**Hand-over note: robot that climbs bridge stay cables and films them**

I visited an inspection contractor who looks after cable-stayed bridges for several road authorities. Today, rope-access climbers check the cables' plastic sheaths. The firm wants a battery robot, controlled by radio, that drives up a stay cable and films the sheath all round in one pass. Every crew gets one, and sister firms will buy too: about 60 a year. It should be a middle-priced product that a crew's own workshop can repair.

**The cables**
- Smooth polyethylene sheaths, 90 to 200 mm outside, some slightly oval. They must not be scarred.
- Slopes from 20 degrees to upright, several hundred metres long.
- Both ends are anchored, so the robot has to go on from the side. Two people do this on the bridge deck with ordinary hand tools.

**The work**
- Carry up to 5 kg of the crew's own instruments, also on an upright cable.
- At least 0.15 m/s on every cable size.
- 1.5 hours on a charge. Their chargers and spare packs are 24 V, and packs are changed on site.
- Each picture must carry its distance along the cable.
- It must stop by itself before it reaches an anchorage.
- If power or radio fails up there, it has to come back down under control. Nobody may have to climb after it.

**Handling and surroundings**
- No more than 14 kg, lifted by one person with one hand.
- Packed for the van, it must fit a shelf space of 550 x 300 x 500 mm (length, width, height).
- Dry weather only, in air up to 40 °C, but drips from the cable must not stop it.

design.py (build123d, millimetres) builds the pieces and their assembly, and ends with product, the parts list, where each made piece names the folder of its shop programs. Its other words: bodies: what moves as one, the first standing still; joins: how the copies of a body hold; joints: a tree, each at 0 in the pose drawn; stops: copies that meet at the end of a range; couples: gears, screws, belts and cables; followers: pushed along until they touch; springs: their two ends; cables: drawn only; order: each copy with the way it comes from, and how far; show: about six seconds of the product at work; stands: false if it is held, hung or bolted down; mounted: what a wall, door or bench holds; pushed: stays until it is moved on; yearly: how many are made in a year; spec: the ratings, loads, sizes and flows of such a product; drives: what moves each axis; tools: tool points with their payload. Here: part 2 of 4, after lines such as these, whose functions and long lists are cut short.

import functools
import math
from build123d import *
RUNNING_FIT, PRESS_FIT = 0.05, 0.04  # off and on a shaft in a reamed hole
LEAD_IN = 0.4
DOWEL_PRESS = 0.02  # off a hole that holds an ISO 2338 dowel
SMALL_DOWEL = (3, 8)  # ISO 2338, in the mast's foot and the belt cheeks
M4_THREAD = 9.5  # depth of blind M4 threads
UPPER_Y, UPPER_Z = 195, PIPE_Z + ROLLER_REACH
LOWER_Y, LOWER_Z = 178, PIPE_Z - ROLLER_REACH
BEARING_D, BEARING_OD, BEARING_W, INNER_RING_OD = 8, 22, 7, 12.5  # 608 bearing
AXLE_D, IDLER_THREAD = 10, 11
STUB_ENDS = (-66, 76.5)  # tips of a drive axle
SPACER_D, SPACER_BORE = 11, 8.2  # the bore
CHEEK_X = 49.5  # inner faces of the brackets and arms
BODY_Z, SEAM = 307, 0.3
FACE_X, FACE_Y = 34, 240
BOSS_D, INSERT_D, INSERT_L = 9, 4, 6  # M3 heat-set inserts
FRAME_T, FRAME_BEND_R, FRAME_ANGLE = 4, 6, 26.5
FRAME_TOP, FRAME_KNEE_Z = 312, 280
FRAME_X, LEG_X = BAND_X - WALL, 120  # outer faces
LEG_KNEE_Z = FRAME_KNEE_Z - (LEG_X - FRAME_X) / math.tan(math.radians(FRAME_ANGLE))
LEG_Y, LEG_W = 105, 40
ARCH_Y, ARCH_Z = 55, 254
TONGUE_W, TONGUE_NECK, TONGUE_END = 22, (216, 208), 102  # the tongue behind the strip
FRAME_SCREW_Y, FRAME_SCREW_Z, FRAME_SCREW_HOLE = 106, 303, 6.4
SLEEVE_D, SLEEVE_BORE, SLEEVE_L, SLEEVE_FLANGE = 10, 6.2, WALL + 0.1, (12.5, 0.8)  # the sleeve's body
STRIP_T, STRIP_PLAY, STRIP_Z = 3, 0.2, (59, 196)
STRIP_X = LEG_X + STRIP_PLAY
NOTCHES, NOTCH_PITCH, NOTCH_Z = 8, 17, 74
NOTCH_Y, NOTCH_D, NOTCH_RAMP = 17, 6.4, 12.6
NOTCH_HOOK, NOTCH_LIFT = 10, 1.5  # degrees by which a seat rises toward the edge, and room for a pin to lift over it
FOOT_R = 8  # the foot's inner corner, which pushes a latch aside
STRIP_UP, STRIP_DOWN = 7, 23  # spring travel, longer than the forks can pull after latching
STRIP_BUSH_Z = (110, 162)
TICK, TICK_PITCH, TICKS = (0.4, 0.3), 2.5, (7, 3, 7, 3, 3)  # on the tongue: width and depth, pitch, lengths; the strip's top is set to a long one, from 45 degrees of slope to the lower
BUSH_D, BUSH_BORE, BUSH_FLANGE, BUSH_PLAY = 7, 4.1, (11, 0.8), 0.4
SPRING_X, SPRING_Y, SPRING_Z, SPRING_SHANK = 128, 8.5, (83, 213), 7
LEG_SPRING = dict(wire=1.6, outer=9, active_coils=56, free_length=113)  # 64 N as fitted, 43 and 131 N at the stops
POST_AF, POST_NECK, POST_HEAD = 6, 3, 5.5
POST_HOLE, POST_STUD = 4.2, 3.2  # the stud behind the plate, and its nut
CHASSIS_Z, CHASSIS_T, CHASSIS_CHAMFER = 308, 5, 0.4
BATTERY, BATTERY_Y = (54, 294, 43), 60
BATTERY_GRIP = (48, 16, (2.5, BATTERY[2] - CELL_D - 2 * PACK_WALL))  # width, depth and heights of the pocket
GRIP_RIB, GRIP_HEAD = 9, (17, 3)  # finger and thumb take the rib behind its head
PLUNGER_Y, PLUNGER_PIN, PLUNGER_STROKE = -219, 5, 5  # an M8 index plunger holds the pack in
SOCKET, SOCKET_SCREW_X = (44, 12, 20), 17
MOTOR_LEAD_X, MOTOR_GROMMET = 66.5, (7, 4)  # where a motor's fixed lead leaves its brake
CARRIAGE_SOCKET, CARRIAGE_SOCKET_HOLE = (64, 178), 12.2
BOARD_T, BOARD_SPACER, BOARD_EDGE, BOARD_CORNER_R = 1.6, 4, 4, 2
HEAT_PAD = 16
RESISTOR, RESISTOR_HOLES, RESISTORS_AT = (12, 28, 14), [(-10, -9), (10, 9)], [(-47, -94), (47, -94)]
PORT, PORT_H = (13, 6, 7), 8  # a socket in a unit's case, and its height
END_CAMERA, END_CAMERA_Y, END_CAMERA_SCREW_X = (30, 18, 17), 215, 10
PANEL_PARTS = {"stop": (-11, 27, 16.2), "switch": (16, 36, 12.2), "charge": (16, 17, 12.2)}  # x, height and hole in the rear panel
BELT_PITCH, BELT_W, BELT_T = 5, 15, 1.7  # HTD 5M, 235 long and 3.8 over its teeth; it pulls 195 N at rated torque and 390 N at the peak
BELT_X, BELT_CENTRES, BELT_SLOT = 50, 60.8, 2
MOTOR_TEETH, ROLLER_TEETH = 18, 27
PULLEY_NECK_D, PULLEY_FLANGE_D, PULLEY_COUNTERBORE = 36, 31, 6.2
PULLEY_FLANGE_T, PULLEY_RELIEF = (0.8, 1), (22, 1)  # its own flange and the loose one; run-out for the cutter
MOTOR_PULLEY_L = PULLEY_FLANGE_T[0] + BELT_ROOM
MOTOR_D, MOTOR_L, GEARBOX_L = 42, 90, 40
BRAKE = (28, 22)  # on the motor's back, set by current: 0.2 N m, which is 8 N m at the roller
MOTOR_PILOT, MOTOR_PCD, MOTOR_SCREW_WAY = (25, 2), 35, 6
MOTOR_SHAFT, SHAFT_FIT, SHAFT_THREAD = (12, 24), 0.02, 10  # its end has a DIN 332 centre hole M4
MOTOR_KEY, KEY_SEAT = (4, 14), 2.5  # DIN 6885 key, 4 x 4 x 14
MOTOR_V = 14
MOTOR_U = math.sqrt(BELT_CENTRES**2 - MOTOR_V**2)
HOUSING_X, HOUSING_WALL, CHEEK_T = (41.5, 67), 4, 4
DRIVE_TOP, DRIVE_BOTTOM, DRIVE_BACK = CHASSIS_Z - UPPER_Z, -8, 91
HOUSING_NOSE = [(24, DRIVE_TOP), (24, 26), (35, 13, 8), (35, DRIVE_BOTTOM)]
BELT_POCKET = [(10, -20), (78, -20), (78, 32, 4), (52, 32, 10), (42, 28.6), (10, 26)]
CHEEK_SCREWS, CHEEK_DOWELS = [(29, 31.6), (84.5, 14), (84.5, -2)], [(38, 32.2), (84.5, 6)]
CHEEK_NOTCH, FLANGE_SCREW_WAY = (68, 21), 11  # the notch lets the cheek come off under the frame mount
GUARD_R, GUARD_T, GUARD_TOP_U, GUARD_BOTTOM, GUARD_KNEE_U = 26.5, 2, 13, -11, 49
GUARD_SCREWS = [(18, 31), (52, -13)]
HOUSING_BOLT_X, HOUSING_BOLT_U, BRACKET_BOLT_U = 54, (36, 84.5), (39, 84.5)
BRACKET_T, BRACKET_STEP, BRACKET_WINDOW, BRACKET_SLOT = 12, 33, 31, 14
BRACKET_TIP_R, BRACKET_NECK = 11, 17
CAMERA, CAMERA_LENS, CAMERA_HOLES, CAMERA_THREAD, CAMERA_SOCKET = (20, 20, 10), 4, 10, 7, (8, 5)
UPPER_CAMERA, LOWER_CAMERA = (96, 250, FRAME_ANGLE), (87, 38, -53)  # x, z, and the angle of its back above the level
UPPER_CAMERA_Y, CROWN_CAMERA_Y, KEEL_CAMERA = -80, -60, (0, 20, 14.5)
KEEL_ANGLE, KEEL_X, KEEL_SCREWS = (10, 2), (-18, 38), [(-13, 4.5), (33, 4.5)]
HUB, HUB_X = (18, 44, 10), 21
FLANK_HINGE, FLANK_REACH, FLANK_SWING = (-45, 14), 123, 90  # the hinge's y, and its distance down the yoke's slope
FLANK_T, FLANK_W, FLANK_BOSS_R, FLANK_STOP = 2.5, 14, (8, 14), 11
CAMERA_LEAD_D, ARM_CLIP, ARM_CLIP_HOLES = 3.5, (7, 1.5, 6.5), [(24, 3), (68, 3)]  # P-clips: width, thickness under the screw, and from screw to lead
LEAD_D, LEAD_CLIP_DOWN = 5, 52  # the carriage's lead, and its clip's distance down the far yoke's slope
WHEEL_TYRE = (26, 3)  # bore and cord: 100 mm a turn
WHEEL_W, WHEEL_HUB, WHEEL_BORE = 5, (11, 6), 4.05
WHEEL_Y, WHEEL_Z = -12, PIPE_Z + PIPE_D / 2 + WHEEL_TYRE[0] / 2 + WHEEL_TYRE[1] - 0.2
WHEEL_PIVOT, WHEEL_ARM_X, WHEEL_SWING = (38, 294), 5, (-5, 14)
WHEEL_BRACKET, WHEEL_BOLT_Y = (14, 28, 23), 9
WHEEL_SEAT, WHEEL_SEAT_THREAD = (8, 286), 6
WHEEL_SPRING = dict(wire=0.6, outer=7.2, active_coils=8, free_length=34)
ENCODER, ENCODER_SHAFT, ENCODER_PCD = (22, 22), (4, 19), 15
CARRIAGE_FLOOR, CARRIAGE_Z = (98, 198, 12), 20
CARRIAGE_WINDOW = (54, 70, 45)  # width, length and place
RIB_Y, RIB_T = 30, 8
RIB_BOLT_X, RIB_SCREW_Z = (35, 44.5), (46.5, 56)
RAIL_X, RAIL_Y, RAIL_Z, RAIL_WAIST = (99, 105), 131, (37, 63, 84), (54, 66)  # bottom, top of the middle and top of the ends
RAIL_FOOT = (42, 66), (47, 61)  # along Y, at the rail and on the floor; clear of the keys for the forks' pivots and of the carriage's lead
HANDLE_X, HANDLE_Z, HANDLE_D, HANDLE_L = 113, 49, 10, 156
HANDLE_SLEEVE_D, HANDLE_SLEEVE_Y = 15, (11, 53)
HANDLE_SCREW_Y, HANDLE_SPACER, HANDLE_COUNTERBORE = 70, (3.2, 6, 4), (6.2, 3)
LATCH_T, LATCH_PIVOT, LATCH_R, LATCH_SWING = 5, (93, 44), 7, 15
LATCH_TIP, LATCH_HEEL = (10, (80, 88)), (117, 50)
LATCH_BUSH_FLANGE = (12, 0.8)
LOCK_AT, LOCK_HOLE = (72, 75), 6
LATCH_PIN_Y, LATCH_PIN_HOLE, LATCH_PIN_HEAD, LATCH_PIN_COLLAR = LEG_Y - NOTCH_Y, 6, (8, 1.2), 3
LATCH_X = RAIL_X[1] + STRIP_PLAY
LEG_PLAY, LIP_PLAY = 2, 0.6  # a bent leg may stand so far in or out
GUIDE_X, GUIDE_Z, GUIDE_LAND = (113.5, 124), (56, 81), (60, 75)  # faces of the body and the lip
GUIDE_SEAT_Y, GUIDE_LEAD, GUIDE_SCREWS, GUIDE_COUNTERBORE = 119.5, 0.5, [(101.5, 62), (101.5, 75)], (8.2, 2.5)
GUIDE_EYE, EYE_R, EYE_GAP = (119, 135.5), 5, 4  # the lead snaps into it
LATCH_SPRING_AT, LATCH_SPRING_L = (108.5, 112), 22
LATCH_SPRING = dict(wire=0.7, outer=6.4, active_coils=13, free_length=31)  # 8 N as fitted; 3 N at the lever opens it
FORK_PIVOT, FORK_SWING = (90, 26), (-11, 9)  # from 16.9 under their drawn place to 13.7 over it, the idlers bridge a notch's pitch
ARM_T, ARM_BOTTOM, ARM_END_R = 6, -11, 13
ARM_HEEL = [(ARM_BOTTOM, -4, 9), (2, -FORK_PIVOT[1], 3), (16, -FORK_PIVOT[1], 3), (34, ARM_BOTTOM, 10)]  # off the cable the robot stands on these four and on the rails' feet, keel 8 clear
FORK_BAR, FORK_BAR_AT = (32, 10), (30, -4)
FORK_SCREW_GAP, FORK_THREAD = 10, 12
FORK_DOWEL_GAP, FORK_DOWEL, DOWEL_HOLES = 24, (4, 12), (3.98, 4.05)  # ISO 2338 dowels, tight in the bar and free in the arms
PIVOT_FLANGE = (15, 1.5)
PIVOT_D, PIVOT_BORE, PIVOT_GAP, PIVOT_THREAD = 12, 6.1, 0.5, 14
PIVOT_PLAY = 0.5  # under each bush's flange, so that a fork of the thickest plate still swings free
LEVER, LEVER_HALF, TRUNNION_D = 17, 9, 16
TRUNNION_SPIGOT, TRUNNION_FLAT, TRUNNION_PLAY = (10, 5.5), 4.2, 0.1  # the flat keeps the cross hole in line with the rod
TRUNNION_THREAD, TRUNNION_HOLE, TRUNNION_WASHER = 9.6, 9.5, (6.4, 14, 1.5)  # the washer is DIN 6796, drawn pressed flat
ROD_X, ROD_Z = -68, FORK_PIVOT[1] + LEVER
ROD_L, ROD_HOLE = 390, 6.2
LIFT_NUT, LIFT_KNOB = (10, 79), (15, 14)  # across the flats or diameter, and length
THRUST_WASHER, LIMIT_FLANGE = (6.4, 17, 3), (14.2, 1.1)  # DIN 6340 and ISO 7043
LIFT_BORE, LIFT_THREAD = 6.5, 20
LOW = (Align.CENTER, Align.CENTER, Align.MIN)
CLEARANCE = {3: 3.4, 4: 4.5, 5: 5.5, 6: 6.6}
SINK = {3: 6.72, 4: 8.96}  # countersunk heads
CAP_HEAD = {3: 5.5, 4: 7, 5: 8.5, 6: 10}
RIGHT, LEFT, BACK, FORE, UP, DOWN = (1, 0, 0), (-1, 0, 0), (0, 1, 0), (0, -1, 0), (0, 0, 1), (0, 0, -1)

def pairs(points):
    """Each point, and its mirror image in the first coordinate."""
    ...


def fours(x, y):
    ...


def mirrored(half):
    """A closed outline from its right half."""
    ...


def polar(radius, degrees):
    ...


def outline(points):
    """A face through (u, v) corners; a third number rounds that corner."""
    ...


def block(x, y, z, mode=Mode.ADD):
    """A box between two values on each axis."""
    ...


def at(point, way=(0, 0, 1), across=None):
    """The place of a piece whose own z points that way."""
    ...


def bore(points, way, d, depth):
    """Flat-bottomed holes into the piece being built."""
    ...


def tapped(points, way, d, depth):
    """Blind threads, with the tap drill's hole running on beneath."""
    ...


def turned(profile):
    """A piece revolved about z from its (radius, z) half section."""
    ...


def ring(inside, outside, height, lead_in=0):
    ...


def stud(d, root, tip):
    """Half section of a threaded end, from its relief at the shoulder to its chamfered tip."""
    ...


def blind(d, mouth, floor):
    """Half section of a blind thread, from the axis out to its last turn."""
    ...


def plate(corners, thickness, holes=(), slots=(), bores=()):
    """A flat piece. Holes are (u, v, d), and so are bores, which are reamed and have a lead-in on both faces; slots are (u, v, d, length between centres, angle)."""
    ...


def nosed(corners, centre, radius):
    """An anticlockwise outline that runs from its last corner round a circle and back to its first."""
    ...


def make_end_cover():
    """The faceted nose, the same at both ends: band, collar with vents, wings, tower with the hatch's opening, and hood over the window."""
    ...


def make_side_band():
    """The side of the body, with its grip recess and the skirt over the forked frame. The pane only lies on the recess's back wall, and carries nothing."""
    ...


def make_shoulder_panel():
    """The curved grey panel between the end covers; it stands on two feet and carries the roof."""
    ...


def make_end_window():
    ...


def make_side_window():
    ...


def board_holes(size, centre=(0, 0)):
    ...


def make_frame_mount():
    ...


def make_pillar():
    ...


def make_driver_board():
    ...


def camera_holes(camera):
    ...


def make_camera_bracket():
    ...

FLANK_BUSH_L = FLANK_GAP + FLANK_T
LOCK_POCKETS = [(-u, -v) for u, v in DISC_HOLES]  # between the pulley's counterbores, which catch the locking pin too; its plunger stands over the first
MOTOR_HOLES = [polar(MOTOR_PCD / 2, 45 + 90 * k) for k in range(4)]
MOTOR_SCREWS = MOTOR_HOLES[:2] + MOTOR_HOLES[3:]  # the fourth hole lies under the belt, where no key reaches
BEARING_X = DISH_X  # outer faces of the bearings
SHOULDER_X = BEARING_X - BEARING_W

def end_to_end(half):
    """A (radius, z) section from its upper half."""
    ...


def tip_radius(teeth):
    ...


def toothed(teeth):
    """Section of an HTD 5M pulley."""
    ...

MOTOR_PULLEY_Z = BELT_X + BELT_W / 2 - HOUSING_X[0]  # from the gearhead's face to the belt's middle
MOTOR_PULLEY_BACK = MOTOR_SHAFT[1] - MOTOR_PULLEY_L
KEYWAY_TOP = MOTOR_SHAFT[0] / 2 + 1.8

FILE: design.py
def make_motor_pulley():
    """Keyed, and set flush with the shaft's end. Its outer flange is loose, so that the belt slides onto both pulleys in mesh"""
    flange, tip = PULLEY_FLANGE_T[0], tip_radius(MOTOR_TEETH)
    with BuildPart() as pulley:
        Cylinder(PULLEY_FLANGE_D / 2, flange, align=LOW)
        Cylinder(PULLEY_RELIEF[0] / 2, MOTOR_PULLEY_L, align=LOW)
        with BuildSketch(Plane.XY.offset(flange + PULLEY_RELIEF[1])):
            add(toothed(MOTOR_TEETH))
        extrude(amount=BELT_W)
        Hole(MOTOR_SHAFT[0] / 2)
        with Locations(at((0, 0, 0), DOWN)):
            CounterSinkHole(MOTOR_SHAFT[0] / 2, MOTOR_SHAFT[0] / 2 + LEAD_IN, counter_sink_angle=90)
        block((0, KEYWAY_TOP), (-MOTOR_KEY[0] / 2, MOTOR_KEY[0] / 2), (0, MOTOR_PULLEY_L), Mode.SUBTRACT)
        bore([(0, 0, MOTOR_PULLEY_Z - MOTOR_PULLEY_BACK)], RIGHT, 3, tip)
    return pulley.part


def make_pulley_flange():
    """Screwed to the shaft's end once the belt is on"""
    return ring(CLEARANCE[4], PULLEY_FLANGE_D, PULLEY_FLANGE_T[1])


def journal(end):
    """Half section of an axle from its shoulder to the end of the seat for bearing, spacer and bracket."""
    way, seat, free = math.copysign(1, end), BEARING_D / 2, (BEARING_D - RUNNING_FIT) / 2
    return [(AXLE_D / 2, way * SHOULDER_X), (seat, way * SHOULDER_X), (seat, way * BEARING_X), (free, way * (BEARING_X + 0.5)), (free, end - way * LEAD_IN), (free - LEAD_IN, end)]


DRIVE_AXLE_SEATS = (-CHEEK_X - CHEEK_T + 0.5, HOUSING_X[1] + CHEEK_T - 0.5)
IDLER_AXLE_HALF = CHEEK_X + ARM_T - 0.5


def make_drive_axle():
    low, high = [journal(seat) + stud(6, seat, tip) + [(0, tip)] for seat, tip in zip(DRIVE_AXLE_SEATS, STUB_ENDS)]
    return turned(low[::-1] + high)


def make_idler_axle():
    return turned(end_to_end(blind(5, IDLER_AXLE_HALF, IDLER_AXLE_HALF - IDLER_THREAD) + [(2.5, IDLER_AXLE_HALF)] + journal(IDLER_AXLE_HALF)[::-1]))


def make_short_spacer():
    return ring(SPACER_BORE, SPACER_D, CHEEK_X - BEARING_X)


def make_long_spacer():
    return ring(SPACER_BORE, SPACER_D, HOUSING_X[1] - BEARING_X)


HOUSING_OUTLINE = HOUSING_NOSE + [(DRIVE_BACK, DRIVE_BOTTOM, 4), (DRIVE_BACK, DRIVE_TOP)]


CHEEK_DOWEL_IN = SMALL_DOWEL[1] - CHEEK_T + 0.5
MOTOR_SCREWS_AT = [(MOTOR_U + y, MOTOR_V - x) for x, y in MOTOR_SCREWS]


def make_drive_housing():
    """Carries the gearmotor in slots, and closes the belt's room above and behind"""
    thick = HOUSING_X[1] - HOUSING_X[0]
    slots = [(MOTOR_U, MOTOR_V, MOTOR_PILOT[0] + 0.2, BELT_SLOT, 0)] + [(*p, CLEARANCE[4] - 0.2, BELT_SLOT, 0) for p in MOTOR_SCREWS_AT]
    with BuildPart() as housing:
        add(plate(HOUSING_OUTLINE, thick, slots=slots))
        with BuildSketch(Plane.XY.offset(HOUSING_WALL)):
            add(outline(BELT_POCKET))
        extrude(amount=thick, mode=Mode.SUBTRACT)
        tapped([(u, v, thick) for u, v in CHEEK_SCREWS], DOWN, 4, M4_THREAD)
        bore([(u, v, thick) for u, v in CHEEK_DOWELS], DOWN, SMALL_DOWEL[0] - DOWEL_PRESS, CHEEK_DOWEL_IN + 1.5)
        tapped([(u, DRIVE_TOP, HOUSING_BOLT_X - HOUSING_X[0]) for u in HOUSING_BOLT_U], FORE, 4, M4_THREAD)
    return housing.part


def guard_outline(top):
    """Round the roller's pulley and under the belt; top is its corners from the back to the front."""
    return nosed([(DRIVE_BACK, GUARD_BOTTOM, 2), *top], (0, 0), GUARD_R)


def make_belt_cheek():
    """Covers the belt and both pulleys, and carries the axle's far end, on two dowels. The belt is tensioned with the cheek on, through two holes and the notch"""
    u, v = CHEEK_NOTCH
    ways = [(*p, MOTOR_SCREW_WAY) for p in MOTOR_SCREWS_AT if p[1] < v] + [(MOTOR_U, MOTOR_V, FLANGE_SCREW_WAY)]
    holes = [(*p, CLEARANCE[4]) for p in CHEEK_SCREWS] + [(*p, SMALL_DOWEL[0] + RUNNING_FIT) for p in CHEEK_DOWELS] + [(*p, CLEARANCE[3]) for p in GUARD_SCREWS]
    return plate(guard_outline([(DRIVE_BACK, v, 2), (u, v, 2), (u, DRIVE_TOP), (GUARD_TOP_U, DRIVE_TOP)]), CHEEK_T, holes + ways + [(*LOCK_POCKETS[0], 8)], bores=[(0, 0, BEARING_D)])


GUARD_W = HOUSING_X[1] - CHEEK_X


def make_belt_guard():
    """A rim on the cheek, 2 off the belt's back: it runs from the housing's nose round the roller's pulley, and shuts the housing from below"""
    top, under, (nose, lip) = DRIVE_TOP - SEAM, DRIVE_BOTTOM - SEAM, HOUSING_NOSE[1]
    room = [(GUARD_KNEE_U, under), (DRIVE_BACK + 1, under), (DRIVE_BACK + 1, DRIVE_TOP), (nose - SEAM, DRIVE_TOP), (nose - SEAM, lip + 1.5)]
    with BuildPart() as guard:
        with BuildSketch():
            add(guard_outline([(DRIVE_BACK, top), (GUARD_TOP_U, top)]))
            add(nosed(room, (0, 0), GUARD_R - GUARD_T), mode=Mode.SUBTRACT)
        extrude(amount=-GUARD_W)
        bore([(*p, 0) for p in GUARD_SCREWS], DOWN, INSERT_D, INSERT_L + 2)
    return guard.part


def make_roller_bracket():
    """A thick root under the chassis with a window for the motor's brake, and a thin tip for the axle. A slot over the window passes the motor's lead and its gland."""
    with BuildPart() as bracket:
        with BuildSketch():
            root = [(BRACKET_STEP, DRIVE_BOTTOM), (BRACKET_STEP + 5, DRIVE_BOTTOM), (BRACKET_STEP + 5, BRACKET_NECK), (BRACKET_STEP - 8, BRACKET_NECK)]
            add(nosed(root, (0, 0), BRACKET_TIP_R))
        extrude(amount=-CHEEK_T)
        with BuildSketch():
            add(outline([(BRACKET_STEP, DRIVE_BOTTOM), (DRIVE_BACK, DRIVE_BOTTOM, 4), (DRIVE_BACK, DRIVE_TOP), (BRACKET_STEP, DRIVE_TOP)]))
        extrude(amount=-BRACKET_T)
        fillet(bracket.edges().filter_by(Axis.Z).sort_by_distance((BRACKET_STEP, BRACKET_NECK, -1))[0], 5)
        bore([(MOTOR_U, MOTOR_V, 0)], DOWN, BRACKET_WINDOW, BRACKET_T)
        block((MOTOR_U - BRACKET_SLOT / 2, MOTOR_U + BRACKET_SLOT / 2), (MOTOR_V, DRIVE_TOP), (-BRACKET_T, 0), Mode.SUBTRACT)
        CounterSinkHole(BEARING_D / 2, BEARING_D / 2 + LEAD_IN, counter_sink_angle=90)
        tapped([(u, DRIVE_TOP, -BRACKET_T / 2) for u in BRACKET_BOLT_U], FORE, 4, M4_THREAD)
    return bracket.part


# ================================================================ Forked frames and clamp

STRIP_BUSHES = pairs([(LEG_Y, z) for z in STRIP_BUSH_Z])
SPRING_YS = [s * LEG_Y + k * SPRING_Y for s in (-1, 1) for k in (-1, 1)]
SLOPE_LENGTH = (LEG_X - FRAME_X) / math.sin(math.radians(FRAME_ANGLE))
KNEE_SETBACK = FRAME_T * math.tan(math.radians(FRAME_ANGLE / 2))
ARCH_RISE = (ARCH_Z - LEG_KNEE_Z) / math.cos(math.radians(FRAME_ANGLE))
ARCH = [(LEG_Y - LEG_W / 2, 0), (LEG_Y - LEG_W / 2, 3), (ARCH_Y, ARCH_RISE, 3)]  # across, and up the slope from the knee
TONGUE = [(LEG_W / 2, TONGUE_NECK[0]), (TONGUE_W / 2, TONGUE_NECK[1], 3), (TONGUE_W / 2, TONGUE_END, 4)]

TICK_Z = [STRIP_Z[1] + (k - len(TICKS) // 2) * TICK_PITCH for k in range(len(TICKS))]


def on_yoke(y, down):
    """A place on the inner face of the far frame's slope; its own x lies along Y, its y down the slope, and its z inward."""
    c, s = polar(1, FRAME_ANGLE)
    return at((FRAME_X - FRAME_T + down * s, y, FRAME_KNEE_Z - KNEE_SETBACK - down * c), (-c, 0, -s), BACK)


YOKE_THREADS = [(on_yoke(*FLANK_HINGE), 4), (on_yoke(FLANK_HINGE[0] - FLANK_STOP, FLANK_HINGE[1]), 3)]


def make_forked_frame():
    """Hangs from the body's side, slopes outward, and ends in two legs."""
    r, t, k, edge = FRAME_BEND_R, FRAME_T, KNEE_SETBACK, LEG_Y + LEG_W / 2
    with BuildPart() as frame:
        with BuildSketch(Plane.XZ):
            add(outline([(FRAME_X, FRAME_TOP), (FRAME_X, FRAME_KNEE_Z, r), (LEG_X, LEG_KNEE_Z, r + t), (LEG_X, TONGUE_END), (LEG_X - t, TONGUE_END),
                         (LEG_X - t, LEG_KNEE_Z - k, r), (FRAME_X - t, FRAME_KNEE_Z - k, r + t), (FRAME_X - t, FRAME_TOP)]))
        extrude(amount=edge, both=True)
        with BuildSketch(Plane.YZ):
            add(outline(mirrored([(edge, FRAME_TOP, 3), (edge, TONGUE_NECK[0] + 1)])))
            with Locations((-LEG_Y, 0), (LEG_Y, 0)):
                add(outline(mirrored([(LEG_W / 2, TONGUE_NECK[0] + 1)] + TONGUE)))
        extrude(amount=LEG_X + 1, mode=Mode.INTERSECT)
        block((0, LEG_X), (-ARCH[0][0], ARCH[0][0]), (0, LEG_KNEE_Z + 0.5), Mode.SUBTRACT)
        u, v = polar(1, FRAME_ANGLE)
        with BuildSketch(Plane((LEG_X, 0, LEG_KNEE_Z), x_dir=BACK, z_dir=(u, 0, v))):
            add(outline(mirrored(ARCH)))
        extrude(amount=2 * t, both=True, mode=Mode.SUBTRACT)
        bore([(FRAME_X, s * FRAME_SCREW_Y, FRAME_SCREW_Z) for s in (-1, 1)], LEFT, FRAME_SCREW_HOLE, t)
        bore([(LEG_X, y, z) for y, z in STRIP_BUSHES], LEFT, 4, t)
        bore([(LEG_X, y, SPRING_Z[1]) for y in SPRING_YS], LEFT, POST_HOLE, t)
        for place, d in YOKE_THREADS:
            with Locations(place):
                Hole(d / 2, t + 1)
        for z, length in zip(TICK_Z, TICKS):
            with Locations(*[(LEG_X, s * LEG_Y, z) for s in (-1, 1)]):
                Box(2 * TICK[1], length, TICK[0], mode=Mode.SUBTRACT)
    return frame.part


def make_frame_sleeve():
    """Holds the side band under its flange, and takes the frame screw's clamping force past it."""
    return flanged(SLEEVE_BORE, SLEEVE_D, SLEEVE_L, SLEEVE_FLANGE)


def make_notched_strip():
    """Slides on a leg, its rounded corner toward the arch; a latch pin rides up each ramp and drops into the hooked seat above it. The outer notches are idle."""
    edge, r = LEG_W / 2, NOTCH_D / 2
    back, low = NOTCH_Y - r, r - (LATCH_PIN_HOLE + PRESS_FIT) / 2 - r / math.tan(math.radians(45 - NOTCH_HOOK / 2))
    hook = low + (edge - back) * math.tan(math.radians(NOTCH_HOOK))
    notch = [(edge + 1, NOTCH_RAMP), (edge, NOTCH_RAMP), (back, NOTCH_LIFT + 0.8, r), (back, low, r), (edge, hook), (edge + 1, hook)]
    with BuildSketch(mode=Mode.PRIVATE) as shape:
        add(outline([(edge, STRIP_Z[0], 3), (edge, STRIP_Z[1]), (-edge, STRIP_Z[1]), (-edge, STRIP_Z[0], FOOT_R)]))
        for side in (-1, 1):
            with Locations(*[(0, NOTCH_Z + k * NOTCH_PITCH) for k in range(NOTCHES)]):
                add(outline([(side * p[0], *p[1:]) for p in notch]), mode=Mode.SUBTRACT)
    slots = [(0, z + (STRIP_DOWN - STRIP_UP) / 2, BUSH_D + BUSH_PLAY, STRIP_UP + STRIP_DOWN - BUSH_PLAY, 90) for z in STRIP_BUSH_Z]
    return plate(shape.sketch, STRIP_T, pairs([(SPRING_Y, SPRING_Z[0], POST_HOLE)]), slots)


def flanged(inside, d, length, flange):
    rim, top = flange[0] / 2, length + flange[1]
    return turned([(inside / 2, 0), (d / 2 - 0.3, 0), (d / 2, 0.3), (d / 2, length), (rim, length), (rim, top), (inside / 2, top)])


BUSH_L, LATCH_BUSH_L, PIVOT_L = STRIP_T + 2 * STRIP_PLAY, LATCH_T + 2 * STRIP_PLAY, PIVOT_GAP + ARM_T + PIVOT_PLAY


def make_slide_bush():
    return flanged(BUSH_BORE, BUSH_D, BUSH_L, BUSH_FLANGE)


def spring_post(seat_x, thickness):
    """Stands on the face at seat_x, with a plain shank through the plate and a nut behind it; a spring's hook lies in its neck."""
    neck, tip = SPRING_X - seat_x, -thickness - POST_STUD
    with BuildPart() as post:
        add(turned([(0, tip), (1.5, tip), (2, tip + 0.5), (2, 0), (POST_AF, 0), (POST_AF, neck - 1.5), (POST_NECK / 2, neck - 1.5),
                    (POST_NECK / 2, neck + 1), (POST_HEAD / 2, neck + 1), (POST_HEAD / 2, neck + 2), (0, neck + 2)]))
        with BuildSketch():
            RegularPolygon(POST_AF / 2, 6, major_radius=False)
        extrude(amount=20, both=True, mode=Mode.INTERSECT)
    return post.part


def make_upper_post():
    return spring_post(LEG_X, FRAME_T)


def make_lower_post():
    return spring_post(STRIP_X + STRIP_T, STRIP_T)


def coil(spring, length):
    return ring(spring["outer"] - 2 * spring["wire"], spring["outer"], length)


HOOK = (POST_NECK + LEG_SPRING["wire"]) / 2  # from a post's axis to the wire that lies round its neck
LEG_SPRING_L = SPRING_Z[1] - SPRING_Z[0] + 2 * HOOK


def make_leg_spring():
    wire = LEG_SPRING["wire"]
    loop = (LEG_SPRING["outer"] - wire) / 2
    with BuildPart() as spring:
        with Locations((0, 0, 2 * loop - wire / 2)):
            add(coil(LEG_SPRING, LEG_SPRING_L - 4 * loop + wire - SPRING_SHANK))
        with Locations(*[at((0, 0, z), BACK) for z in (loop, LEG_SPRING_L - loop)]):
            Torus(loop, wire / 2)
        with Locations((loop, 0, LEG_SPRING_L - loop)):
            Cylinder(0.45 * wire, loop + SPRING_SHANK, align=(Align.CENTER, Align.CENTER, Align.MAX))
        block((-10, 10), (-10, 10), (0, LEG_SPRING_L), Mode.INTERSECT)  # the fitted length counts to the middle of the wire
    return spring.part


# ================================================================ Carriage

RIB_BOLTS = [p for x in RIB_BOLT_X for p in fours(x, RIB_Y)]
CARRIAGE_TOP = CARRIAGE_Z + CARRIAGE_FLOOR[2]
IDLER_AT = (LOWER_Y - FORK_PIVOT[0], LOWER_Z - FORK_PIVOT[1])  # from the fork's pivot: outward, up
FORK_SCREWS, FORK_DOWELS = [[(FORK_BAR_AT[0] + s * gap / 2, FORK_BAR_AT[1]) for s in (-1, 1)] for gap in (FORK_SCREW_GAP, FORK_DOWEL_GAP)]
RIB_CAMERA_HOLES = camera_holes(LOWER_CAMERA)
# The top stays 14 under a 200 sheath and 10 under one of 204; the carriage rises 8.3 to latch with the forks slack.
RIB_OUTLINE = [(29, CARRIAGE_TOP), (66, CARRIAGE_TOP, 10), (83, 28, 10), (RAIL_X[0], RAIL_Z[0]), (RAIL_X[0], 62), (75, 62, 10), (29, 40.5)]
RIB_FOOT = 17  # its bolts' threads run right through it


def make_carriage_floor():
    width, length, thick = CARRIAGE_FLOOR
    with BuildPart() as floor:
        with BuildSketch():
            RectangleRounded(width, length, 2)
            with Locations((0, -CARRIAGE_WINDOW[2]), (0, CARRIAGE_WINDOW[2])):
                RectangleRounded(*CARRIAGE_WINDOW[:2], 8, mode=Mode.SUBTRACT)
        extrude(amount=thick)
        bore([(*p, 0) for p in RIB_BOLTS], UP, CLEARANCE[4], thick)
        bore([(*p, 0) for p in KEEL_SCREWS], UP, 3, thick)
        for s in (-1, 1):
            tapped([(s * width / 2, k * FORK_PIVOT[0], FORK_PIVOT[1] - CARRIAGE_Z) for k in (-1, 1)], (-s, 0, 0), 6, PIVOT_THREAD)
    return floor.part


def make_carriage_rib():
    with BuildPart() as rib:
        add(plate(RIB_OUTLINE, RIB_T, [(-ROD_X, ROD_Z, ROD_HOLE)] + [(*p, CLEARANCE[3]) for p in RIB_CAMERA_HOLES]))
        bore([(x, CARRIAGE_TOP, RIB_T / 2) for x in RIB_BOLT_X], BACK, 4, RIB_FOOT)
        tapped([(RAIL_X[0], z, RIB_T / 2) for z in RIB_SCREW_Z], LEFT, 4, M4_THREAD)
    return rib.part


RAIL_T = RAIL_X[1] - RAIL_X[0]
RAIL_SUNK = pairs([(RIB_Y, z) for z in RIB_SCREW_Z])
RAIL_THREADS = pairs([(*p, 4) for p in [LATCH_PIVOT, *GUIDE_SCREWS]] + [(HANDLE_SCREW_Y, HANDLE_Z, 3)])
LOCK_HOLES = pairs([(*LOCK_AT, LOCK_HOLE)])


def make_carriage_rail():
    """Carries the handle, and at each end a latch and a guide; a loaded latch leans on its high end."""
    low, middle, high = RAIL_Z
    (near, far), (heel, toe) = RAIL_FOOT
    foot = [(near, low, 5), (heel, 0, 3), (toe, 0, 3), (far, low, 5)]
    with BuildPart() as rail:
        add(plate(mirrored([*foot, (RAIL_Y, low, 3), (RAIL_Y, high, 3), (RAIL_WAIST[1], high, 4), (RAIL_WAIST[0], middle, 8)]), RAIL_T, RAIL_THREADS + LOCK_HOLES))
        with Locations(*[(*p, RAIL_T) for p in RAIL_SUNK]):
            CounterSinkHole(CLEARANCE[4] / 2, SINK[4] / 2, counter_sink_angle=90)
    return rail.part


HANDLE_SEAT = HANDLE_X - RAIL_X[1] - HANDLE_SPACER[2]  # from its axis to the spot faces


def make_handle():
    with BuildPart() as handle:
        Cylinder(HANDLE_D / 2, HANDLE_L)
        fillet(handle.edges().filter_by(GeomType.CIRCLE), 1.5)
        for z in (-HANDLE_SCREW_Y, HANDLE_SCREW_Y):
            with Locations(at((HANDLE_D / 2, 0, z), RIGHT)):
                CounterBoreHole(CLEARANCE[3] / 2, HANDLE_COUNTERBORE[0] / 2, HANDLE_COUNTERBORE[1])
            bore([(-HANDLE_SEAT, 0, z)], LEFT, HANDLE_COUNTERBORE[0], HANDLE_D)
    return handle.part


HANDLE_SLEEVE = (HANDLE_D + 0.1, HANDLE_SLEEVE_Y[1] - HANDLE_SLEEVE_Y[0])  # bore and length


def make_handle_sleeve():
    """Bonded on the handle, for the fingers."""
    r, hole, length = HANDLE_SLEEVE_D / 2, HANDLE_SLEEVE[0] / 2, HANDLE_SLEEVE[1]
    return turned([(hole, 0), (r - 1, 0), (r, 1), (r, length - 1), (r - 1, length), (hole, length)])


GUIDE_FACE_Y, GUIDE_LIP_Y = LATCH_PIN_Y + LATCH_R, LEG_Y + LEG_W / 2 + LIP_PLAY

def make_right_guide():
    """Leads a strip in from either end, over a seat and past a lip. The latch shuts against its face and opens against its underside"""
    (low, high), (first, last), seat = GUIDE_Z, GUIDE_LAND, STRIP_X - LEG_PLAY
    below, above = GUIDE_LEAD * (first - low), GUIDE_LEAD * (high - last)
    room = LATCH_SPRING["outer"] + 0.5
    with BuildPart() as guide:
        block((RAIL_X[1], GUIDE_X[0]), (GUIDE_FACE_Y, RAIL_Y), GUIDE_Z)
        with BuildSketch(Plane.XZ.offset(-RAIL_Y)):
            add(outline([(GUIDE_X[0], low), (seat - below, low), (seat, first), (seat, last), (seat - above, high), (GUIDE_X[0], high)]))
        extrude(amount=RAIL_Y - GUIDE_SEAT_Y)
        with BuildSketch(Plane.YZ.offset(GUIDE_X[0])):
            add(outline([(RAIL_Y, low), (GUIDE_LIP_Y + below, low), (GUIDE_LIP_Y, first), (GUIDE_LIP_Y, last), (GUIDE_LIP_Y + above, high), (RAIL_Y, high)]))
        extrude(amount=GUIDE_X[1] - GUIDE_X[0])
        with BuildSketch(Plane.XY.offset(low)), Locations(GUIDE_EYE):
            Circle(EYE_R)
            Rectangle(2 * EYE_R, GUIDE_EYE[1] - RAIL_Y, align=(Align.CENTER, Align.MAX))
            Circle(LEAD_D / 2, mode=Mode.SUBTRACT)
            Rectangle(EYE_GAP, EYE_R, align=(Align.CENTER, Align.MIN), mode=Mode.SUBTRACT)
        extrude(amount=EYE_R)
        with BuildSketch(Plane.XY.offset(low)), Locations((RAIL_X[1], LATCH_SPRING_AT[1])):
            SlotCenterToCenter(2 * (LATCH_SPRING_AT[0] - RAIL_X[1]), room)
        extrude(amount=LATCH_HEEL[1] + LATCH_SPRING_L - low, mode=Mode.SUBTRACT)
        with Locations(*[at((GUIDE_X[0], y, z), RIGHT) for y, z in GUIDE_SCREWS]):
            CounterBoreHole(CLEARANCE[4] / 2, GUIDE_COUNTERBORE[0] / 2, GUIDE_COUNTERBORE[1])
    return guide.part


def make_left_guide():
    with BuildPart() as guide:
        add(mirror(make_right_guide(), Plane.XZ, mode=Mode.PRIVATE))
    return guide.part


def make_latch():
    """Its spring presses on the heel, and its lock is screwed into the root of the lever."""
    (heel, top), (tip, (under, over)), pivot = LATCH_HEEL, LATCH_TIP, LATCH_PIVOT
    corners = [(heel, pivot[1], 2), (heel, top), (GUIDE_FACE_Y, top, 4), (GUIDE_FACE_Y, NOTCH_Z + LATCH_R, LATCH_R), (tip, over, 3), (tip, under, 3), (78, 66, 10), (84, 56)]
    return plate(nosed(corners, pivot, LATCH_R), LATCH_T, [(LATCH_PIN_Y, NOTCH_Z, LATCH_PIN_HOLE), (*LOCK_AT, 8)], bores=[(*pivot, BUSH_D)])


LATCH_PIN_L = STRIP_X + STRIP_T + LEG_PLAY - LATCH_X


def make_latch_pin():
    """Pressed into the latch up to its collar; its head keeps the leg from spreading off it."""
    r, head, neck, top = (LATCH_PIN_HOLE + PRESS_FIT) / 2, LATCH_PIN_HEAD[0] / 2, LATCH_T + LATCH_PIN_COLLAR, LATCH_PIN_L + LATCH_PIN_HEAD[1]
    return turned([(0, 0), (r - LEAD_IN, 0), (r, LEAD_IN), (r, LATCH_T), (head, LATCH_T), (head, neck), (r, neck), (r, LATCH_PIN_L), (head, LATCH_PIN_L), (head, top), (0, top)])


def make_latch_bush():
    return flanged(BUSH_BORE, BUSH_D - RUNNING_FIT, LATCH_BUSH_L, LATCH_BUSH_FLANGE)


def make_latch_spring():
    return coil(LATCH_SPRING, LATCH_SPRING_L)


def fork_side(back):
    """One side of a roller fork, from the pivot out to the idler's axle, with a heel under the pivot."""
    corners = [(FORK_BAR_AT[0], -ARM_BOTTOM), *back, *ARM_HEEL, (IDLER_AT[0] - 2 * ARM_END_R, ARM_BOTTOM)]
    holes = [(*p, CLEARANCE[5]) for p in FORK_SCREWS] + [(*p, DOWEL_HOLES[1]) for p in FORK_DOWELS]
    return plate(nosed(corners, IDLER_AT, ARM_END_R), ARM_T, holes, bores=[(0, 0, PIVOT_D), (*IDLER_AT, BEARING_D)])


def make_roller_arm():
    return fork_side([(ARM_BOTTOM, -ARM_BOTTOM, 9)])


def flatted(d, flat):
    """A circle with a flat so far above its centre."""
    with BuildSketch(mode=Mode.PRIVATE) as section:
        Circle(d / 2)
        with Locations((0, flat)):
            Rectangle(d, d, align=(Align.CENTER, Align.MIN), mode=Mode.SUBTRACT)
    return section.sketch


def make_lever_arm():
    """The roller arm on the near side, with the upright that the lifting nut pushes."""
    top = LEVER + TRUNNION_D / 2
    with BuildPart() as arm:
        add(fork_side([(LEVER_HALF, -ARM_BOTTOM, 4), (LEVER_HALF, top, 7), (-LEVER_HALF, top, 7)]))
        with BuildSketch(), Locations((0, LEVER)):
            add(flatted(TRUNNION_SPIGOT[0] + 2 * TRUNNION_PLAY, TRUNNION_FLAT + TRUNNION_PLAY))
        extrude(amount=ARM_T, mode=Mode.SUBTRACT)
    return arm.part


DOWEL_DEPTH = FORK_DOWEL[1] - ARM_T + 2


def make_fork_bar():
    """Its dowels take the lever arm's turning force across to the other arm."""
    with BuildPart() as bar:
        Box(2 * CHEEK_X, *FORK_BAR)
        for s in (-1, 1):
            tapped([(s * CHEEK_X, k * FORK_SCREW_GAP / 2, 0) for k in (-1, 1)], (-s, 0, 0), 5, FORK_THREAD)
            bore([(s * CHEEK_X, k * FORK_DOWEL_GAP / 2, 0) for k in (-1, 1)], (-s, 0, 0), DOWEL_HOLES[0], DOWEL_DEPTH)
    return bar.part


def make_pivot_bush():
    return flanged(PIVOT_BORE, PIVOT_D - RUNNING_FIT, PIVOT_L, PIVOT_FLANGE)


TRUNNION_REACH = -ROD_X - CHEEK_X - ARM_T


def make_trunnion():
    """Its screw and washer draw its shoulder onto the lever arm. The tie rod runs through it with room to swing, and the thrust washer rocks on its hardened flank."""
    r, (d, length), top = TRUNNION_D / 2, TRUNNION_SPIGOT, TRUNNION_REACH + TRUNNION_D / 2
    with BuildPart() as trunnion:
        add(turned([(3, -length), (d / 2 - 0.3, -length), (d / 2, 0.3 - length), (d / 2, 0), (r, 0), (r, top - 0.8), (r - 0.8, top), (0, top),
                    *blind(6, -length, TRUNNION_THREAD - length)]))
        block((-r, r), (TRUNNION_FLAT, r), (-length, 0), Mode.SUBTRACT)
        bore([(r, 0, TRUNNION_REACH)], LEFT, TRUNNION_HOLE, TRUNNION_D)
    return trunnion.part


def make_lifting_nut():
    """A long nut on the tie rod: tightened with a spanner, it swings the fork's roller against the cable and stretches the leg springs."""
    flats, length = LIFT_NUT
    with BuildPart() as nut:
        add(make_nut(6, flats, length))
        bore([(0, 0, 0)], UP, LIFT_BORE, length - LIFT_THREAD)
    return nut.part


def make_lifting_knob():
    """A knurled lock nut, jammed against the lifting nut by hand."""
    r, length = LIFT_KNOB[0] / 2, LIFT_KNOB[1]
    return turned([(3, 0), (r - 1, 0), (r, 1), (r, length - 1), (r - 1, length), (3, length)])


# ================================================================ Measuring wheel

WHEEL_AT = (WHEEL_Y - WHEEL_PIVOT[0], WHEEL_Z - WHEEL_PIVOT[1])
ENCODER_HOLES = [(WHEEL_AT[0] + s * ENCODER_PCD / 2, WHEEL_AT[1]) for s in (-1, 1)]


def horn(offset, swing):
    """The corner of the wheel arm that meets the chassis at this end of its swing."""
    rise = CHASSIS_Z - WHEEL_PIVOT[1]
    return polar(math.hypot(offset, rise), math.degrees(math.atan2(rise, offset)) + swing)


def make_wheel_arm():
    u, v = WHEEL_SEAT[0] - WHEEL_PIVOT[0], WHEEL_SEAT[1] - WHEEL_PIVOT[1]
    corners = [(u + 6, v - 16, 10), (12, -10, 9), horn(16, WHEEL_SWING[0]), (0, 10, 20), horn(-16, WHEEL_SWING[1]), (u + 8, v, 2), (u - 7, v)]
    holes = [(*WHEEL_AT, ENCODER_SHAFT[0] + 2)] + [(*p, CLEARANCE[3]) for p in ENCODER_HOLES]
    with BuildPart() as arm:
        add(plate(nosed(corners, WHEEL_AT, ENCODER[0] / 2 + 1), ARM_T, holes, bores=[(0, 0, PIVOT_D)]))
        tapped([(u, v, ARM_T / 2)], FORE, 3, WHEEL_SEAT_THREAD)
    return arm.part


def make_wheel_bracket():
    with BuildPart() as bracket:
        Box(*WHEEL_BRACKET, align=(Align.CENTER, Align.CENTER, Align.MAX))
        tapped([(0, s * WHEEL_BOLT_Y, 0) for s in (-1, 1)], DOWN, 4, M4_THREAD)
        bore([(WHEEL_BRACKET[0] / 2, 0, WHEEL_PIVOT[1] - CHASSIS_Z)], LEFT, 6, WHEEL_BRACKET[0])
    return bracket.part


def make_measuring_wheel():
    seat, cord, half, (hub, length) = WHEEL_TYRE[0] / 2, WHEEL_TYRE[1] / 2, WHEEL_W / 2, WHEEL_HUB
    hole, rim = WHEEL_BORE / 2, seat + cord
    with BuildPart() as wheel:
        add(turned([(hole, -half), (rim, -half), (rim, -cord), (seat, -cord), (seat, cord), (rim, cord), (rim, half),
                    (hub / 2, half), (hub / 2, half + length), (hole, half + length)]))
        bore([(0, 0, half + length / 2)], RIGHT, 3, hub)
    return wheel.part


def make_wheel_spring():
    return coil(WHEEL_SPRING, CHASSIS_Z - WHEEL_SEAT[1])


# ================================================================ Bought parts

@functools.cache
def make_screw(kind, d, length):
    """kind: "cap" ISO 4762, "button" ISO 7380, "sunk" ISO 10642, "set" ISO 4026."""
    r, tip = d / 2, [(0, -length), (0.38 * d, -length), (d / 2, 0.12 * d - length)]
    if kind == "cap":
        wide = CAP_HEAD[d] / 2
        head, top, key = [(r, 0), (wide, 0), (wide, 0.9 * d), (wide - 0.1 * d, d), (0, d)], d, 0.8 * d
    elif kind == "button":
        wide, top = {3: 2.85, 4: 3.8, 5: 4.75, 6: 5.25}[d], 0.55 * d
        head, key = [(r, 0), (wide, 0), (wide, 0.08 * d), (0.75 * wide, 0.8 * top, 0.6 * d), (0.42 * d, top), (0, top)], 0.62 * d
    else:
        head, top, key = ([(r, r - SINK[d] / 2), (SINK[d] / 2, 0), (0, 0)], 0, 0.62 * d) if kind == "sunk" else ([(r, 0), (0, 0)], 0, d / 2)
    with BuildPart() as screw:
        add(turned(tip + head))
        with BuildSketch(Plane.XY.offset(top)):
            RegularPolygon(key / 2, 6, major_radius=False)
        extrude(amount=-0.4 * d, mode=Mode.SUBTRACT)
    return screw.part


def make_nut(d, flats, height):
    with BuildPart() as nut:
        with BuildSketch():
            RegularPolygon(flats / 2, 6, major_radius=False)
            Circle(d / 2, mode=Mode.SUBTRACT)
        extrude(amount=height)
    return nut.part


def make_pin(d, length):
    return turned([(0, 0), (0.4 * d, 0), (d / 2, 0.1 * d), (d / 2, length - 0.1 * d), (0.4 * d, length), (0, length)])


def make_insert(d):
    return turned([(d / 2, 0), (INSERT_D / 2, 0), (INSERT_D / 2, -INSERT_L), (d / 2, -INSERT_L)])


def make_gland():
    with BuildPart() as gland:
        add(turned([(3.2, -8), (6, -8), (6, 5.5), (8.3, 5.5), (8.3, 17), (6, 22), (3.2, 22)]))
        add(make_nut(12, 15, 3.5))
    return gland.part


def make_split_gland():
    with BuildPart() as gland:
        add(turned([(5.5, -8), (10, -8), (10, 6), (12, 6), (12, 19), (9, 24), (5.5, 24)]))
        add(make_nut(20, 24, 4))
    return gland.part


def make_limit_nut():
    with BuildPart() as nut:
        add(make_nut(6, 10, 7.3))
        add(ring(6, *LIMIT_FLANGE))
    return nut.part


PLUNGER_NOSE, PLUNGER_BACK = CHASSIS_T - 0.5, -12


def make_plunger_body():
    """Screws into the chassis, a latch or a belt's cheek, up to its hexagon."""
    hole = PLUNGER_PIN / 2 + 0.05
    with BuildPart() as body:
        add(turned([(hole, PLUNGER_NOSE), (4, PLUNGER_NOSE), (4, PLUNGER_BACK), (hole, PLUNGER_BACK)]))
        with Locations((0, 0, -5)):
            add(make_nut(8, 10, 5))
    return body.part


def make_plunger_pin():
    r, tip, back = PLUNGER_PIN / 2, PLUNGER_NOSE + PLUNGER_STROKE, PLUNGER_BACK
    return turned([(0, tip), (r - 0.5, tip), (r, tip - 0.5), (r, back), (5, back), (5, back - 5), (8, back - 7), (8, back - 11, 2), (0, back - 11)])


def make_lead_clip():
    """Grips the edge of a frame, which lies along its own y, and holds a lead beside it."""
    eye = (LEAD_D, -FRAME_T - LEAD_D)
    with BuildPart() as clip:
        with BuildSketch(Plane.XZ):
            add(outline([(-8, 1.5), (3, 1.5), (3, -FRAME_T - 1.5), (-8, -FRAME_T - 1.5), (-8, -FRAME_T), (0, -FRAME_T), (0, 0), (-8, 0)]))
            with Locations(eye):
                Circle(LEAD_D / 2 + 2.3)
                Circle(LEAD_D / 2, mode=Mode.SUBTRACT)
        extrude(amount=4, both=True)
    return clip.part


ARM_CLIP_EYE = (0, -ARM_CLIP[2], (CAMERA_LEAD_D + ARM_CLIP[1]) / 2)


def make_arm_clip():
    (width, tab, _), eye = ARM_CLIP, ARM_CLIP_EYE[1:]
    with BuildPart() as clip:
        with BuildSketch(Plane.YZ):
            add(outline([(eye[0], 0), (width / 2, 0), (width / 2, tab), (eye[0], tab)]))
            with Locations(eye):
                Circle(eye[1])
                Circle(CAMERA_LEAD_D / 2, mode=Mode.SUBTRACT)
        extrude(amount=width / 2, both=True)
        Hole(CLEARANCE[3] / 2)
    return clip.part


MOTOR_LEAD_AT = at((-BRAKE[0] / 2, 0, -MOTOR_LEAD_X - HOUSING_X[0]), LEFT)


def make_gearmotor():
    r, pilot, hole, brake, end = MOTOR_D / 2, MOTOR_PILOT[0] / 2, MOTOR_SHAFT[0] / 2 + 0.03, BRAKE[0] / 2, -MOTOR_L - BRAKE[1]
    with BuildPart() as motor:
        add(turned([(0, end), (brake - 1, end), (brake, end + 1), (brake, -MOTOR_L), (r - 2, -MOTOR_L), (r, 2 - MOTOR_L), (r, 8 - MOTOR_L), (r - 0.6, 8 - MOTOR_L),
                    (r - 0.6, -GEARBOX_L), (r, -GEARBOX_L), (r, 0), (pilot, 0), (pilot, MOTOR_PILOT[1]), (hole, MOTOR_PILOT[1]), (hole, -16), (0, -16)]))
        bore([(*p, 0) for p in MOTOR_HOLES], DOWN, 4, 8)
        with Locations(MOTOR_LEAD_AT):
            Cylinder(MOTOR_GROMMET[0] / 2, 2 * MOTOR_GROMMET[1])
    return motor.part


KEY_AT = at((MOTOR_SHAFT[0] / 2 - KEY_SEAT, 0, MOTOR_PULLEY_Z), RIGHT, UP)


def make_key():
    with BuildPart() as key:
        with BuildSketch():
            SlotOverall(MOTOR_KEY[1], MOTOR_KEY[0])
        extrude(amount=MOTOR_KEY[0])
    return key.part


def make_motor_shaft():
    with BuildPart() as shaft:
        with Locations((0, 0, -16)):
            Cylinder((MOTOR_SHAFT[0] - SHAFT_FIT) / 2, MOTOR_SHAFT[1] + 16, align=LOW)
        add(KEY_AT * make_key(), mode=Mode.SUBTRACT)
        bore([(0, 0, MOTOR_SHAFT[1])], DOWN, 4, SHAFT_THREAD)
    return shaft.part


def make_encoder_shaft():
    d, end = ENCODER_SHAFT
    with BuildPart() as shaft:
        with Locations((0, 0, -12)):
            Cylinder(d / 2, end + 12, align=LOW)
        block((d / 2 - 0.5, d), (-d, d), (12, end), Mode.SUBTRACT)
    return shaft.part


def make_belt():
    with BuildPart() as belt:
        with BuildSketch():
            for grow, mode in ((BELT_T, Mode.ADD), (0, Mode.SUBTRACT)):
                big, small = tip_radius(ROLLER_TEETH) + grow, tip_radius(MOTOR_TEETH) + grow
                line, spread = math.degrees(math.atan2(MOTOR_V, MOTOR_U)), math.degrees(math.acos((big - small) / BELT_CENTRES))
                roller = [Vector(polar(big, line + turn)) for turn in (spread, 180, -spread)]
                motor = [Vector(MOTOR_U, MOTOR_V) + polar(small, line + turn) for turn in (-spread, 0, spread)]
                with BuildLine():
                    ThreePointArc(*roller)
                    Line(roller[-1], motor[0])
                    ThreePointArc(*motor)
                    Line(motor[-1], roller[0])
                make_face(mode=mode)
        extrude(amount=BELT_W)
    return belt.part


def make_battery():
    with BuildPart() as pack:
        with BuildSketch(Plane.XZ):
            RectangleRounded(BATTERY[0], BATTERY[2], 3, align=(Align.CENTER, Align.MIN))
        extrude(amount=BATTERY[1])
        bore(pairs([(6, 0, SOCKET[2] / 2)]), FORE, 4.1, 9)
        (width, depth, (low, high)), end = BATTERY_GRIP, -BATTERY[1]
        block((-width / 2, width / 2), (end, end + depth), (low, high), Mode.SUBTRACT)
        for wide, deep in ((GRIP_RIB, depth), GRIP_HEAD):
            block((-wide / 2, wide / 2), (end, end + deep), (low, high))
        bore([(0, PLUNGER_Y - BATTERY_Y, 0)], UP, PLUNGER_PIN + 0.5, PLUNGER_STROKE)
    return pack.part


def make_battery_socket():
    with BuildPart() as socket:
        block((-SOCKET[0] / 2, SOCKET[0] / 2), (0, SOCKET[1]), (0, 4))
        block((-12, 12), (0, SOCKET[1]), (0, SOCKET[2]))
        with Locations(*[at(p, FORE) for p in pairs([(6, 0, SOCKET[2] / 2)])]):
            Cylinder(2, 8, align=LOW)
        bore(pairs([(SOCKET_SCREW_X, SOCKET[1] / 2, 0)]), UP, CLEARANCE[3], 4)
    return socket.part


def make_heat_pad():
    """As it lies squeezed between a driver board and the chassis."""
    with BuildPart() as pad:
        Box(HEAT_PAD, HEAT_PAD, BOARD_SPACER, align=LOW)
    return pad.part


def make_resistor():
    with BuildPart() as resistor:
        Box(RESISTOR[1], RESISTOR[1], 2, align=LOW)
        Box(*RESISTOR, align=LOW)
        with Locations((0, 0, RESISTOR[2] / 2)):
            Cylinder(1.2, RESISTOR[1] + 14, rotation=(90, 0, 0))
        bore([(*p, 0) for p in RESISTOR_HOLES], UP, CLEARANCE[3], 2)
    return resistor.part


def cased(size, ports, fins=0):
    """A boxed unit with sockets in its ends and four M3 holes beneath."""
    with BuildPart() as unit:
        with BuildSketch():
            RectangleRounded(*size[:2], 3)
        extrude(amount=size[2])
        if fins:
            with Locations((0, 0, size[2])), GridLocations(size[0] / (fins + 1), 1, fins, 1):
                Box(3, size[1], 10, mode=Mode.SUBTRACT)
        with Locations(*[(x, end * size[1] / 2, PORT_H + h) for x, end, h in ports]):
            Box(PORT[0], 2 * PORT[2], PORT[1], mode=Mode.SUBTRACT)
        bore([(*p, 0) for p in board_holes(size)], UP, 3, 7)
    return unit.part


def make_end_camera():
    with BuildPart() as camera:
        Box(*END_CAMERA, align=LOW)
        for x, d in ((-6, 13), (8, 7)):  # lens and range sensor
            with Locations(at((x, -END_CAMERA[1] / 2, END_CAMERA[2] / 2), FORE)):
                Cylinder(d / 2, 4, align=LOW)
        bore(pairs([(END_CAMERA_SCREW_X, 0, 0)]), UP, 3, 7)
    return camera.part


CAMERA_SIDE_HOLES, CAMERA_BACK_HOLES = pairs([(CAMERA_HOLES / 2, CAMERA[1] / 2, 0)]), pairs([(CAMERA_HOLES / 2, 0, CAMERA[2] / 2)])


def make_sheath_camera():
    """Looks along its own -z; two M3 holes in one side and two in its back, and an M8 socket in the other side."""
    with BuildPart() as camera:
        Box(*CAMERA)
        with Locations((0, 0, -CAMERA[2] / 2)):
            add(turned([(0, 0), (9, 0), (9, -1.5), (5, -1.5), (5, -CAMERA_LENS, 2), (0, -CAMERA_LENS)]))
        with Locations(at((0, -CAMERA[1] / 2, 0), FORE)):
            add(ring(CAMERA_SOCKET[0] - 2.5, *CAMERA_SOCKET))
        bore(CAMERA_SIDE_HOLES, FORE, 3, CAMERA_THREAD)
        bore(CAMERA_BACK_HOLES, DOWN, 3, CAMERA_THREAD)
    return camera.part


def make_hub():
    """Fixed by its end, like a camera."""
    with BuildPart() as hub:
        with Locations((0, (CAMERA[1] - HUB[1]) / 2, 0)):
            Box(*HUB)
        bore(CAMERA_SIDE_HOLES, FORE, 3, CAMERA_THREAD)
    return hub.part


def make_encoder():
    with BuildPart() as encoder:
        Cylinder(ENCODER[0] / 2, ENCODER[1], align=(Align.CENTER, Align.CENTER, Align.MAX))
        bore([(0, 0, 0)], DOWN, ENCODER_SHAFT[0] + 0.05, 12)
        bore(pairs([(ENCODER_PCD / 2, 0, 0)]), DOWN, 3, 6)
    return encoder.part


def panel_unit(d, head, depth):
    """A switch or socket for a round hole; its head is a half section, and the panel's face lies at z = 0."""
    return turned([(0, -depth), (d / 2 - 1, -depth), (d / 2 - 1, -10), (d / 2, -10), (d / 2, 0), *head])


# ================================================================ Assembly

ENDS = [Location(), Rot(0, 0, 180)]  # front then rear; for side pieces, far (+X) then near
FLIP = Rot(180, 0, 0)
DRIVES = [end * at((0, -UPPER_Y, UPPER_Z), RIGHT, BACK) for end in ENDS]
ROLLERS = DRIVES + [at((0, s * LOWER_Y, LOWER_Z), RIGHT, BACK) for s in (-1, 1)]
ROLLER_ENDS = [roller * side for roller in ROLLERS for side in (Location(), FLIP)]
PLAIN_ENDS = [ROLLER_ENDS[1], *ROLLER_ENDS[3:]]
MOTORS = [drive * at((MOTOR_U, MOTOR_V, HOUSING_X[0]), UP, FORE) for drive in DRIVES]
STUBS = [drive * place for drive in DRIVES for place in (Pos(0, 0, HOUSING_X[1] + CHEEK_T), FLIP * Pos(0, 0, CHEEK_X + CHEEK_T))]
BODIES = [end * Pos(0, 0, BODY_Z) for end in ENDS]
ARM_X = CHEEK_X + ARM_T
BUSHES = [side * at(p, RIGHT) for side in ENDS for p in [(LEG_X, y, z) for y, z in STRIP_BUSHES]]
CORNERS = [(side, s) for side in ENDS for s in (-1, 1)]
LATCH_BUSHES = [side * at((RAIL_X[1], s * LATCH_PIVOT[0], LATCH_PIVOT[1]), RIGHT) for side, s in CORNERS]
LATCH_SPRINGS = [side * Pos(LATCH_SPRING_AT[0], s * LATCH_SPRING_AT[1], LATCH_HEEL[1]) for side, s in CORNERS]
LOCKS = [side * at((LATCH_X + LATCH_T, s * LOCK_AT[0], LOCK_AT[1]), LEFT, UP) for side, s in CORNERS]
ROLLER_LOCKS = [drive * at((*LOCK_POCKETS[0], HOUSING_X[1] + CHEEK_T), DOWN) for drive in DRIVES]  # their pins are drawn pulled, as for a run
HANDLE_SCREWS = [side * at((RAIL_X[1], s * HANDLE_SCREW_Y, HANDLE_Z), RIGHT) for side, s in CORNERS]
PIVOTS = [at((k * CARRIAGE_FLOOR[0] / 2, s * FORK_PIVOT[0], FORK_PIVOT[1]), (k, 0, 0)) for s in (-1, 1) for k in (1, -1)] + [at((WHEEL_ARM_X - PIVOT_GAP, *WHEEL_PIVOT), RIGHT)]
LIFTS = [at((ROD_X, s * (FORK_PIVOT[0] + TRUNNION_D / 2 + THRUST_WASHER[2]), ROD_Z), (0, s, 0)) for s in (-1, 1)]
LIMIT_Y = FORK_PIVOT[0] - LEVER * math.sin(math.radians(FORK_SWING[1])) - TRUNNION_D / 2  # a trunnion meets its limit nut before the strips reach their stops
FLANKS = [side * on_yoke(*FLANK_HINGE) for side in ENDS]
ARM_CLIPS = [place * Pos(*p, FLANK_BUSH_L) for place in FLANKS for p in ARM_CLIP_HOLES]
LEAD_CLIP_AT = on_yoke(LEG_Y + LEG_W / 2, LEAD_CLIP_DOWN)
CARRIAGE_SOCKET_AT = at((*CARRIAGE_SOCKET, CHASSIS_Z), DOWN)
HUB_AT = at((HUB_X, *KEEL_CAMERA[1:]), DOWN, RIGHT)
ENCODER_AT = at((WHEEL_ARM_X + ARM_T, WHEEL_Y, WHEEL_Z), LEFT, BACK)
WHEEL_PLACE = at((0, WHEEL_Y, WHEEL_Z), LEFT, BACK)
PANEL_UNITS = {name: BODIES[1] * at((x, -FACE_Y, h), FORE) for name, (x, h, _) in PANEL_PARTS.items()}


def upright(x, y, z, facing, thickness):
    """The place of a plate that stands between x and x + thickness, its own x along facing * Y."""
    return at((x, y, z), RIGHT, BACK) if facing > 0 else at((x + thickness, y, z), LEFT, FORE)


def aimed(camera, y, facing):
    """The place of a sheath camera on the +X side, with its screw holes toward facing * Y."""
    c, s = polar(1, camera[2])
    return at((camera[0], y, camera[1]), (c, 0, s), (facing * s, 0, -facing * c))


LOWER_CAMERA_Y = CAMERA[1] / 2 + RIB_T / 2 - RIB_Y
UPPER_CAMERAS = [side * aimed(UPPER_CAMERA, UPPER_CAMERA_Y, 1) for side in ENDS]
LOWER_CAMERAS = [side * aimed(LOWER_CAMERA, LOWER_CAMERA_Y, -1) for side in ENDS]
FLANK_CAMERAS = [place * at((FLANK_REACH, 0, FLANK_BUSH_L + CAMERA[2] / 2), DOWN, BACK) for place in FLANKS]
CROWN_AT, KEEL_AT = at((0, CROWN_CAMERA_Y, CHASSIS_Z - CAMERA[2] / 2), UP, LEFT), at(KEEL_CAMERA, DOWN, RIGHT)
CAMERAS = UPPER_CAMERAS + LOWER_CAMERAS + FLANK_CAMERAS + [CROWN_AT, KEEL_AT]


def side_screws(places, thickness):
    """The places of the screws that hold these cameras by their sides."""
    return [place * at((x, y + thickness, z), BACK) for place in places for x, y, z in CAMERA_SIDE_HOLES]


if __name__ == "__main__":
    cap, button, sunk, grub = [functools.partial(make_screw, kind) for kind in ("cap", "button", "sunk", "set")]
    end_cover, side_band, shoulder_panel, end_window, side_window = make_end_cover(), make_side_band(), make_shoulder_panel(), make_end_window(), make_side_window()
    frame_mount, pillar, driver_board, camera_bracket = make_frame_mount(), make_pillar(), make_driver_board(), make_camera_bracket()
